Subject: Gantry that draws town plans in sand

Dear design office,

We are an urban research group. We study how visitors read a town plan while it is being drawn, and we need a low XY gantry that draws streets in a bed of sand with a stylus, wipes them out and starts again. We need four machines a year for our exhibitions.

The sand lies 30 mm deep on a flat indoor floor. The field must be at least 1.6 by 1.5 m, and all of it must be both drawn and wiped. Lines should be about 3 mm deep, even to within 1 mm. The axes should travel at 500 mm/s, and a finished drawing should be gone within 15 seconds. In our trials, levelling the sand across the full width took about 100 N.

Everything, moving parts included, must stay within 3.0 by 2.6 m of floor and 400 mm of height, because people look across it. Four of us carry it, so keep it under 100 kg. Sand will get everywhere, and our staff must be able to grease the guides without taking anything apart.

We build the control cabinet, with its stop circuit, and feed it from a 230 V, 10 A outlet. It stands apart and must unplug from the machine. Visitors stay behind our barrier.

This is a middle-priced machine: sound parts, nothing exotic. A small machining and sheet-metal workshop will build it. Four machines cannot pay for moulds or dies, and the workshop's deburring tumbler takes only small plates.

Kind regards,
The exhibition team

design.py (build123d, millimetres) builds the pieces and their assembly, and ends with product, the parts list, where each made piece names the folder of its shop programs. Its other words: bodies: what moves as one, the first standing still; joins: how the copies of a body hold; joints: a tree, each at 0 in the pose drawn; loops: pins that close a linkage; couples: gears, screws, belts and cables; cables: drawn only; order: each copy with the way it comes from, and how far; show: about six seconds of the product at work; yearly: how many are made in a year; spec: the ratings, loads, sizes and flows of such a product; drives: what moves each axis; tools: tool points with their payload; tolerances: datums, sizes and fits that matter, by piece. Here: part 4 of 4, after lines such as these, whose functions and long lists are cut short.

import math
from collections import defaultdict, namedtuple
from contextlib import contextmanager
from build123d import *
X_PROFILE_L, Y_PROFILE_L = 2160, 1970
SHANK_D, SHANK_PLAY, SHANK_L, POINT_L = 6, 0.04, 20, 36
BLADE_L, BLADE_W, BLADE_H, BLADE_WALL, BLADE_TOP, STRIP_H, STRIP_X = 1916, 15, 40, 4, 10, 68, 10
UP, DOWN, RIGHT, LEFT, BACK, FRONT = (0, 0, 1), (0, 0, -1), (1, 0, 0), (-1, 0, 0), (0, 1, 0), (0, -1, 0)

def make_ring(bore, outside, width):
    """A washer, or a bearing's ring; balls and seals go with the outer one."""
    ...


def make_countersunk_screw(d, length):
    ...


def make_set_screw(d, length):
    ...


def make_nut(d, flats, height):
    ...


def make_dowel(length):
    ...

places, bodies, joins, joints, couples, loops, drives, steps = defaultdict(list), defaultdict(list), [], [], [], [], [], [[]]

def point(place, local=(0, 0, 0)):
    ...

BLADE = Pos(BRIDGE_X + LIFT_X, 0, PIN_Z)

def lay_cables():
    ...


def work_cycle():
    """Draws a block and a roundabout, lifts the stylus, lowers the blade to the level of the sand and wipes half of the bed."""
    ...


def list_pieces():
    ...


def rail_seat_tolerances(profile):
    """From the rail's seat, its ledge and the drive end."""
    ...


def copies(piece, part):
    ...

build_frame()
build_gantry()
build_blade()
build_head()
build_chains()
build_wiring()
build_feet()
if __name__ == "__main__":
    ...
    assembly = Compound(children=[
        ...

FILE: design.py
        *copies("Countersunk screw M4x12", make_countersunk_screw(4, 12)),  # Countersunk screw M4x12
        *copies("Countersunk screw M5x16", make_countersunk_screw(5, 16)),  # Countersunk screw M5x16
        *copies("Dowel 5x12", make_dowel(12)),  # Dowel 5x12
        *copies("Dowel 5x20", make_dowel(20)),  # Dowel 5x20
        *copies("Nut M4", make_nut(4, 7, 3.2)),  # Nut M4
        *copies("Nut M5", make_nut(5, 8, 4.7)),  # Nut M5
        *copies("Nut M8", make_nut(8, 13, 6.8)),  # Nut M8
        *copies("Set screw M4x10", make_set_screw(4, 10)),  # Set screw M4x10
        *copies("Set screw M4x5", make_set_screw(4, 5)),  # Set screw M4x5
        *copies("Set screw M5x6", make_set_screw(5, 6)),  # Set screw M5x6
        *copies("Set screw M6x25", make_set_screw(6, 25)),  # Set screw M6x25
        *copies("Washer M5", make_ring(5.3, 10, 1)),  # Washer M5
    ])

product = {
    "name": "Sand-drawing XY gantry",
    "yearly": 4,
    "pieces": list_pieces(),
    "bodies": dict(bodies),
    "joins": joins,
    "joints": joints,
    "loops": loops,
    "couples": couples,
    "drives": drives,
    "tools": [{"on": "Stylus point-1", "at": point(places["Stylus point"][0], (0, 0, -POINT_L)), "payload_kg": 2}],
    # The cabinet stands apart and plugs into the base connector. Its rails: 230 V from the mains, through an isolator, a type B
    # residual current breaker, a 10 A breaker and the stop contactor, to two servo drives; 24 V 7.5 A from a supply, through the stop relay
    # and a 2.5 A fuse each, to three reversing outputs; 24 V through a 1 A fuse to the inputs.
    # Earth: each servo by its cable's fourth core; the frame and the bridge each by a 2.5 mm2 lead to a lug on a screw of its own.
    # X and Y servo (2.8 A, 8.4 A peak; no brakes): their drives, by the screened orange 4 x 1 mm2 cables; encoders by the screened grey 8 mm cables.
    # Stylus, near and far lift (1.3 A, 2 A peak; own limit switches): the reversing outputs, by the 6 x 0.5 mm2 power trunk to the
    # junction box, and from there by 2 x 0.5 mm2 leads with a plug at each end.
    # Two X limit sensors: inputs, by 3 x 0.14 mm2 leads that plug into the base connector. Two Y limit sensors, and two reed switches through
    # the distributor and its 4 x 0.25 mm2 lead: inputs, by the junction box and the 6 x 0.5 mm2 signal trunk (24 V, 0 V, four signals).
    # The two-channel stop button on the cabinet and the switch on the barrier's gate act alike: the relay drops at once, and with it the lifts
    # and the stylus; the servo drives brake, and a safety timer drops their contactor 0.5 s later.
    # The machine has no guards and runs behind a barrier; the drives are limited to their rated pull.
    "cables": lay_cables(),
    "order": steps[0],
    "tolerances": {"X profile": rail_seat_tolerances(X_PROFILE_L), "Y profile": rail_seat_tolerances(Y_PROFILE_L)},
    "show": work_cycle(),
    "spec": {"grams": 80000, "volts": 230, "watts": 900,  # the mass is an estimate, without sand and cabinet
             "loads": [{"on": "Blade strip-1", "newtons": 100, "way": list(RIGHT), "at": point(BLADE, (STRIP_X, 0, BLADE_TOP - STRIP_H + 2))}]},
}
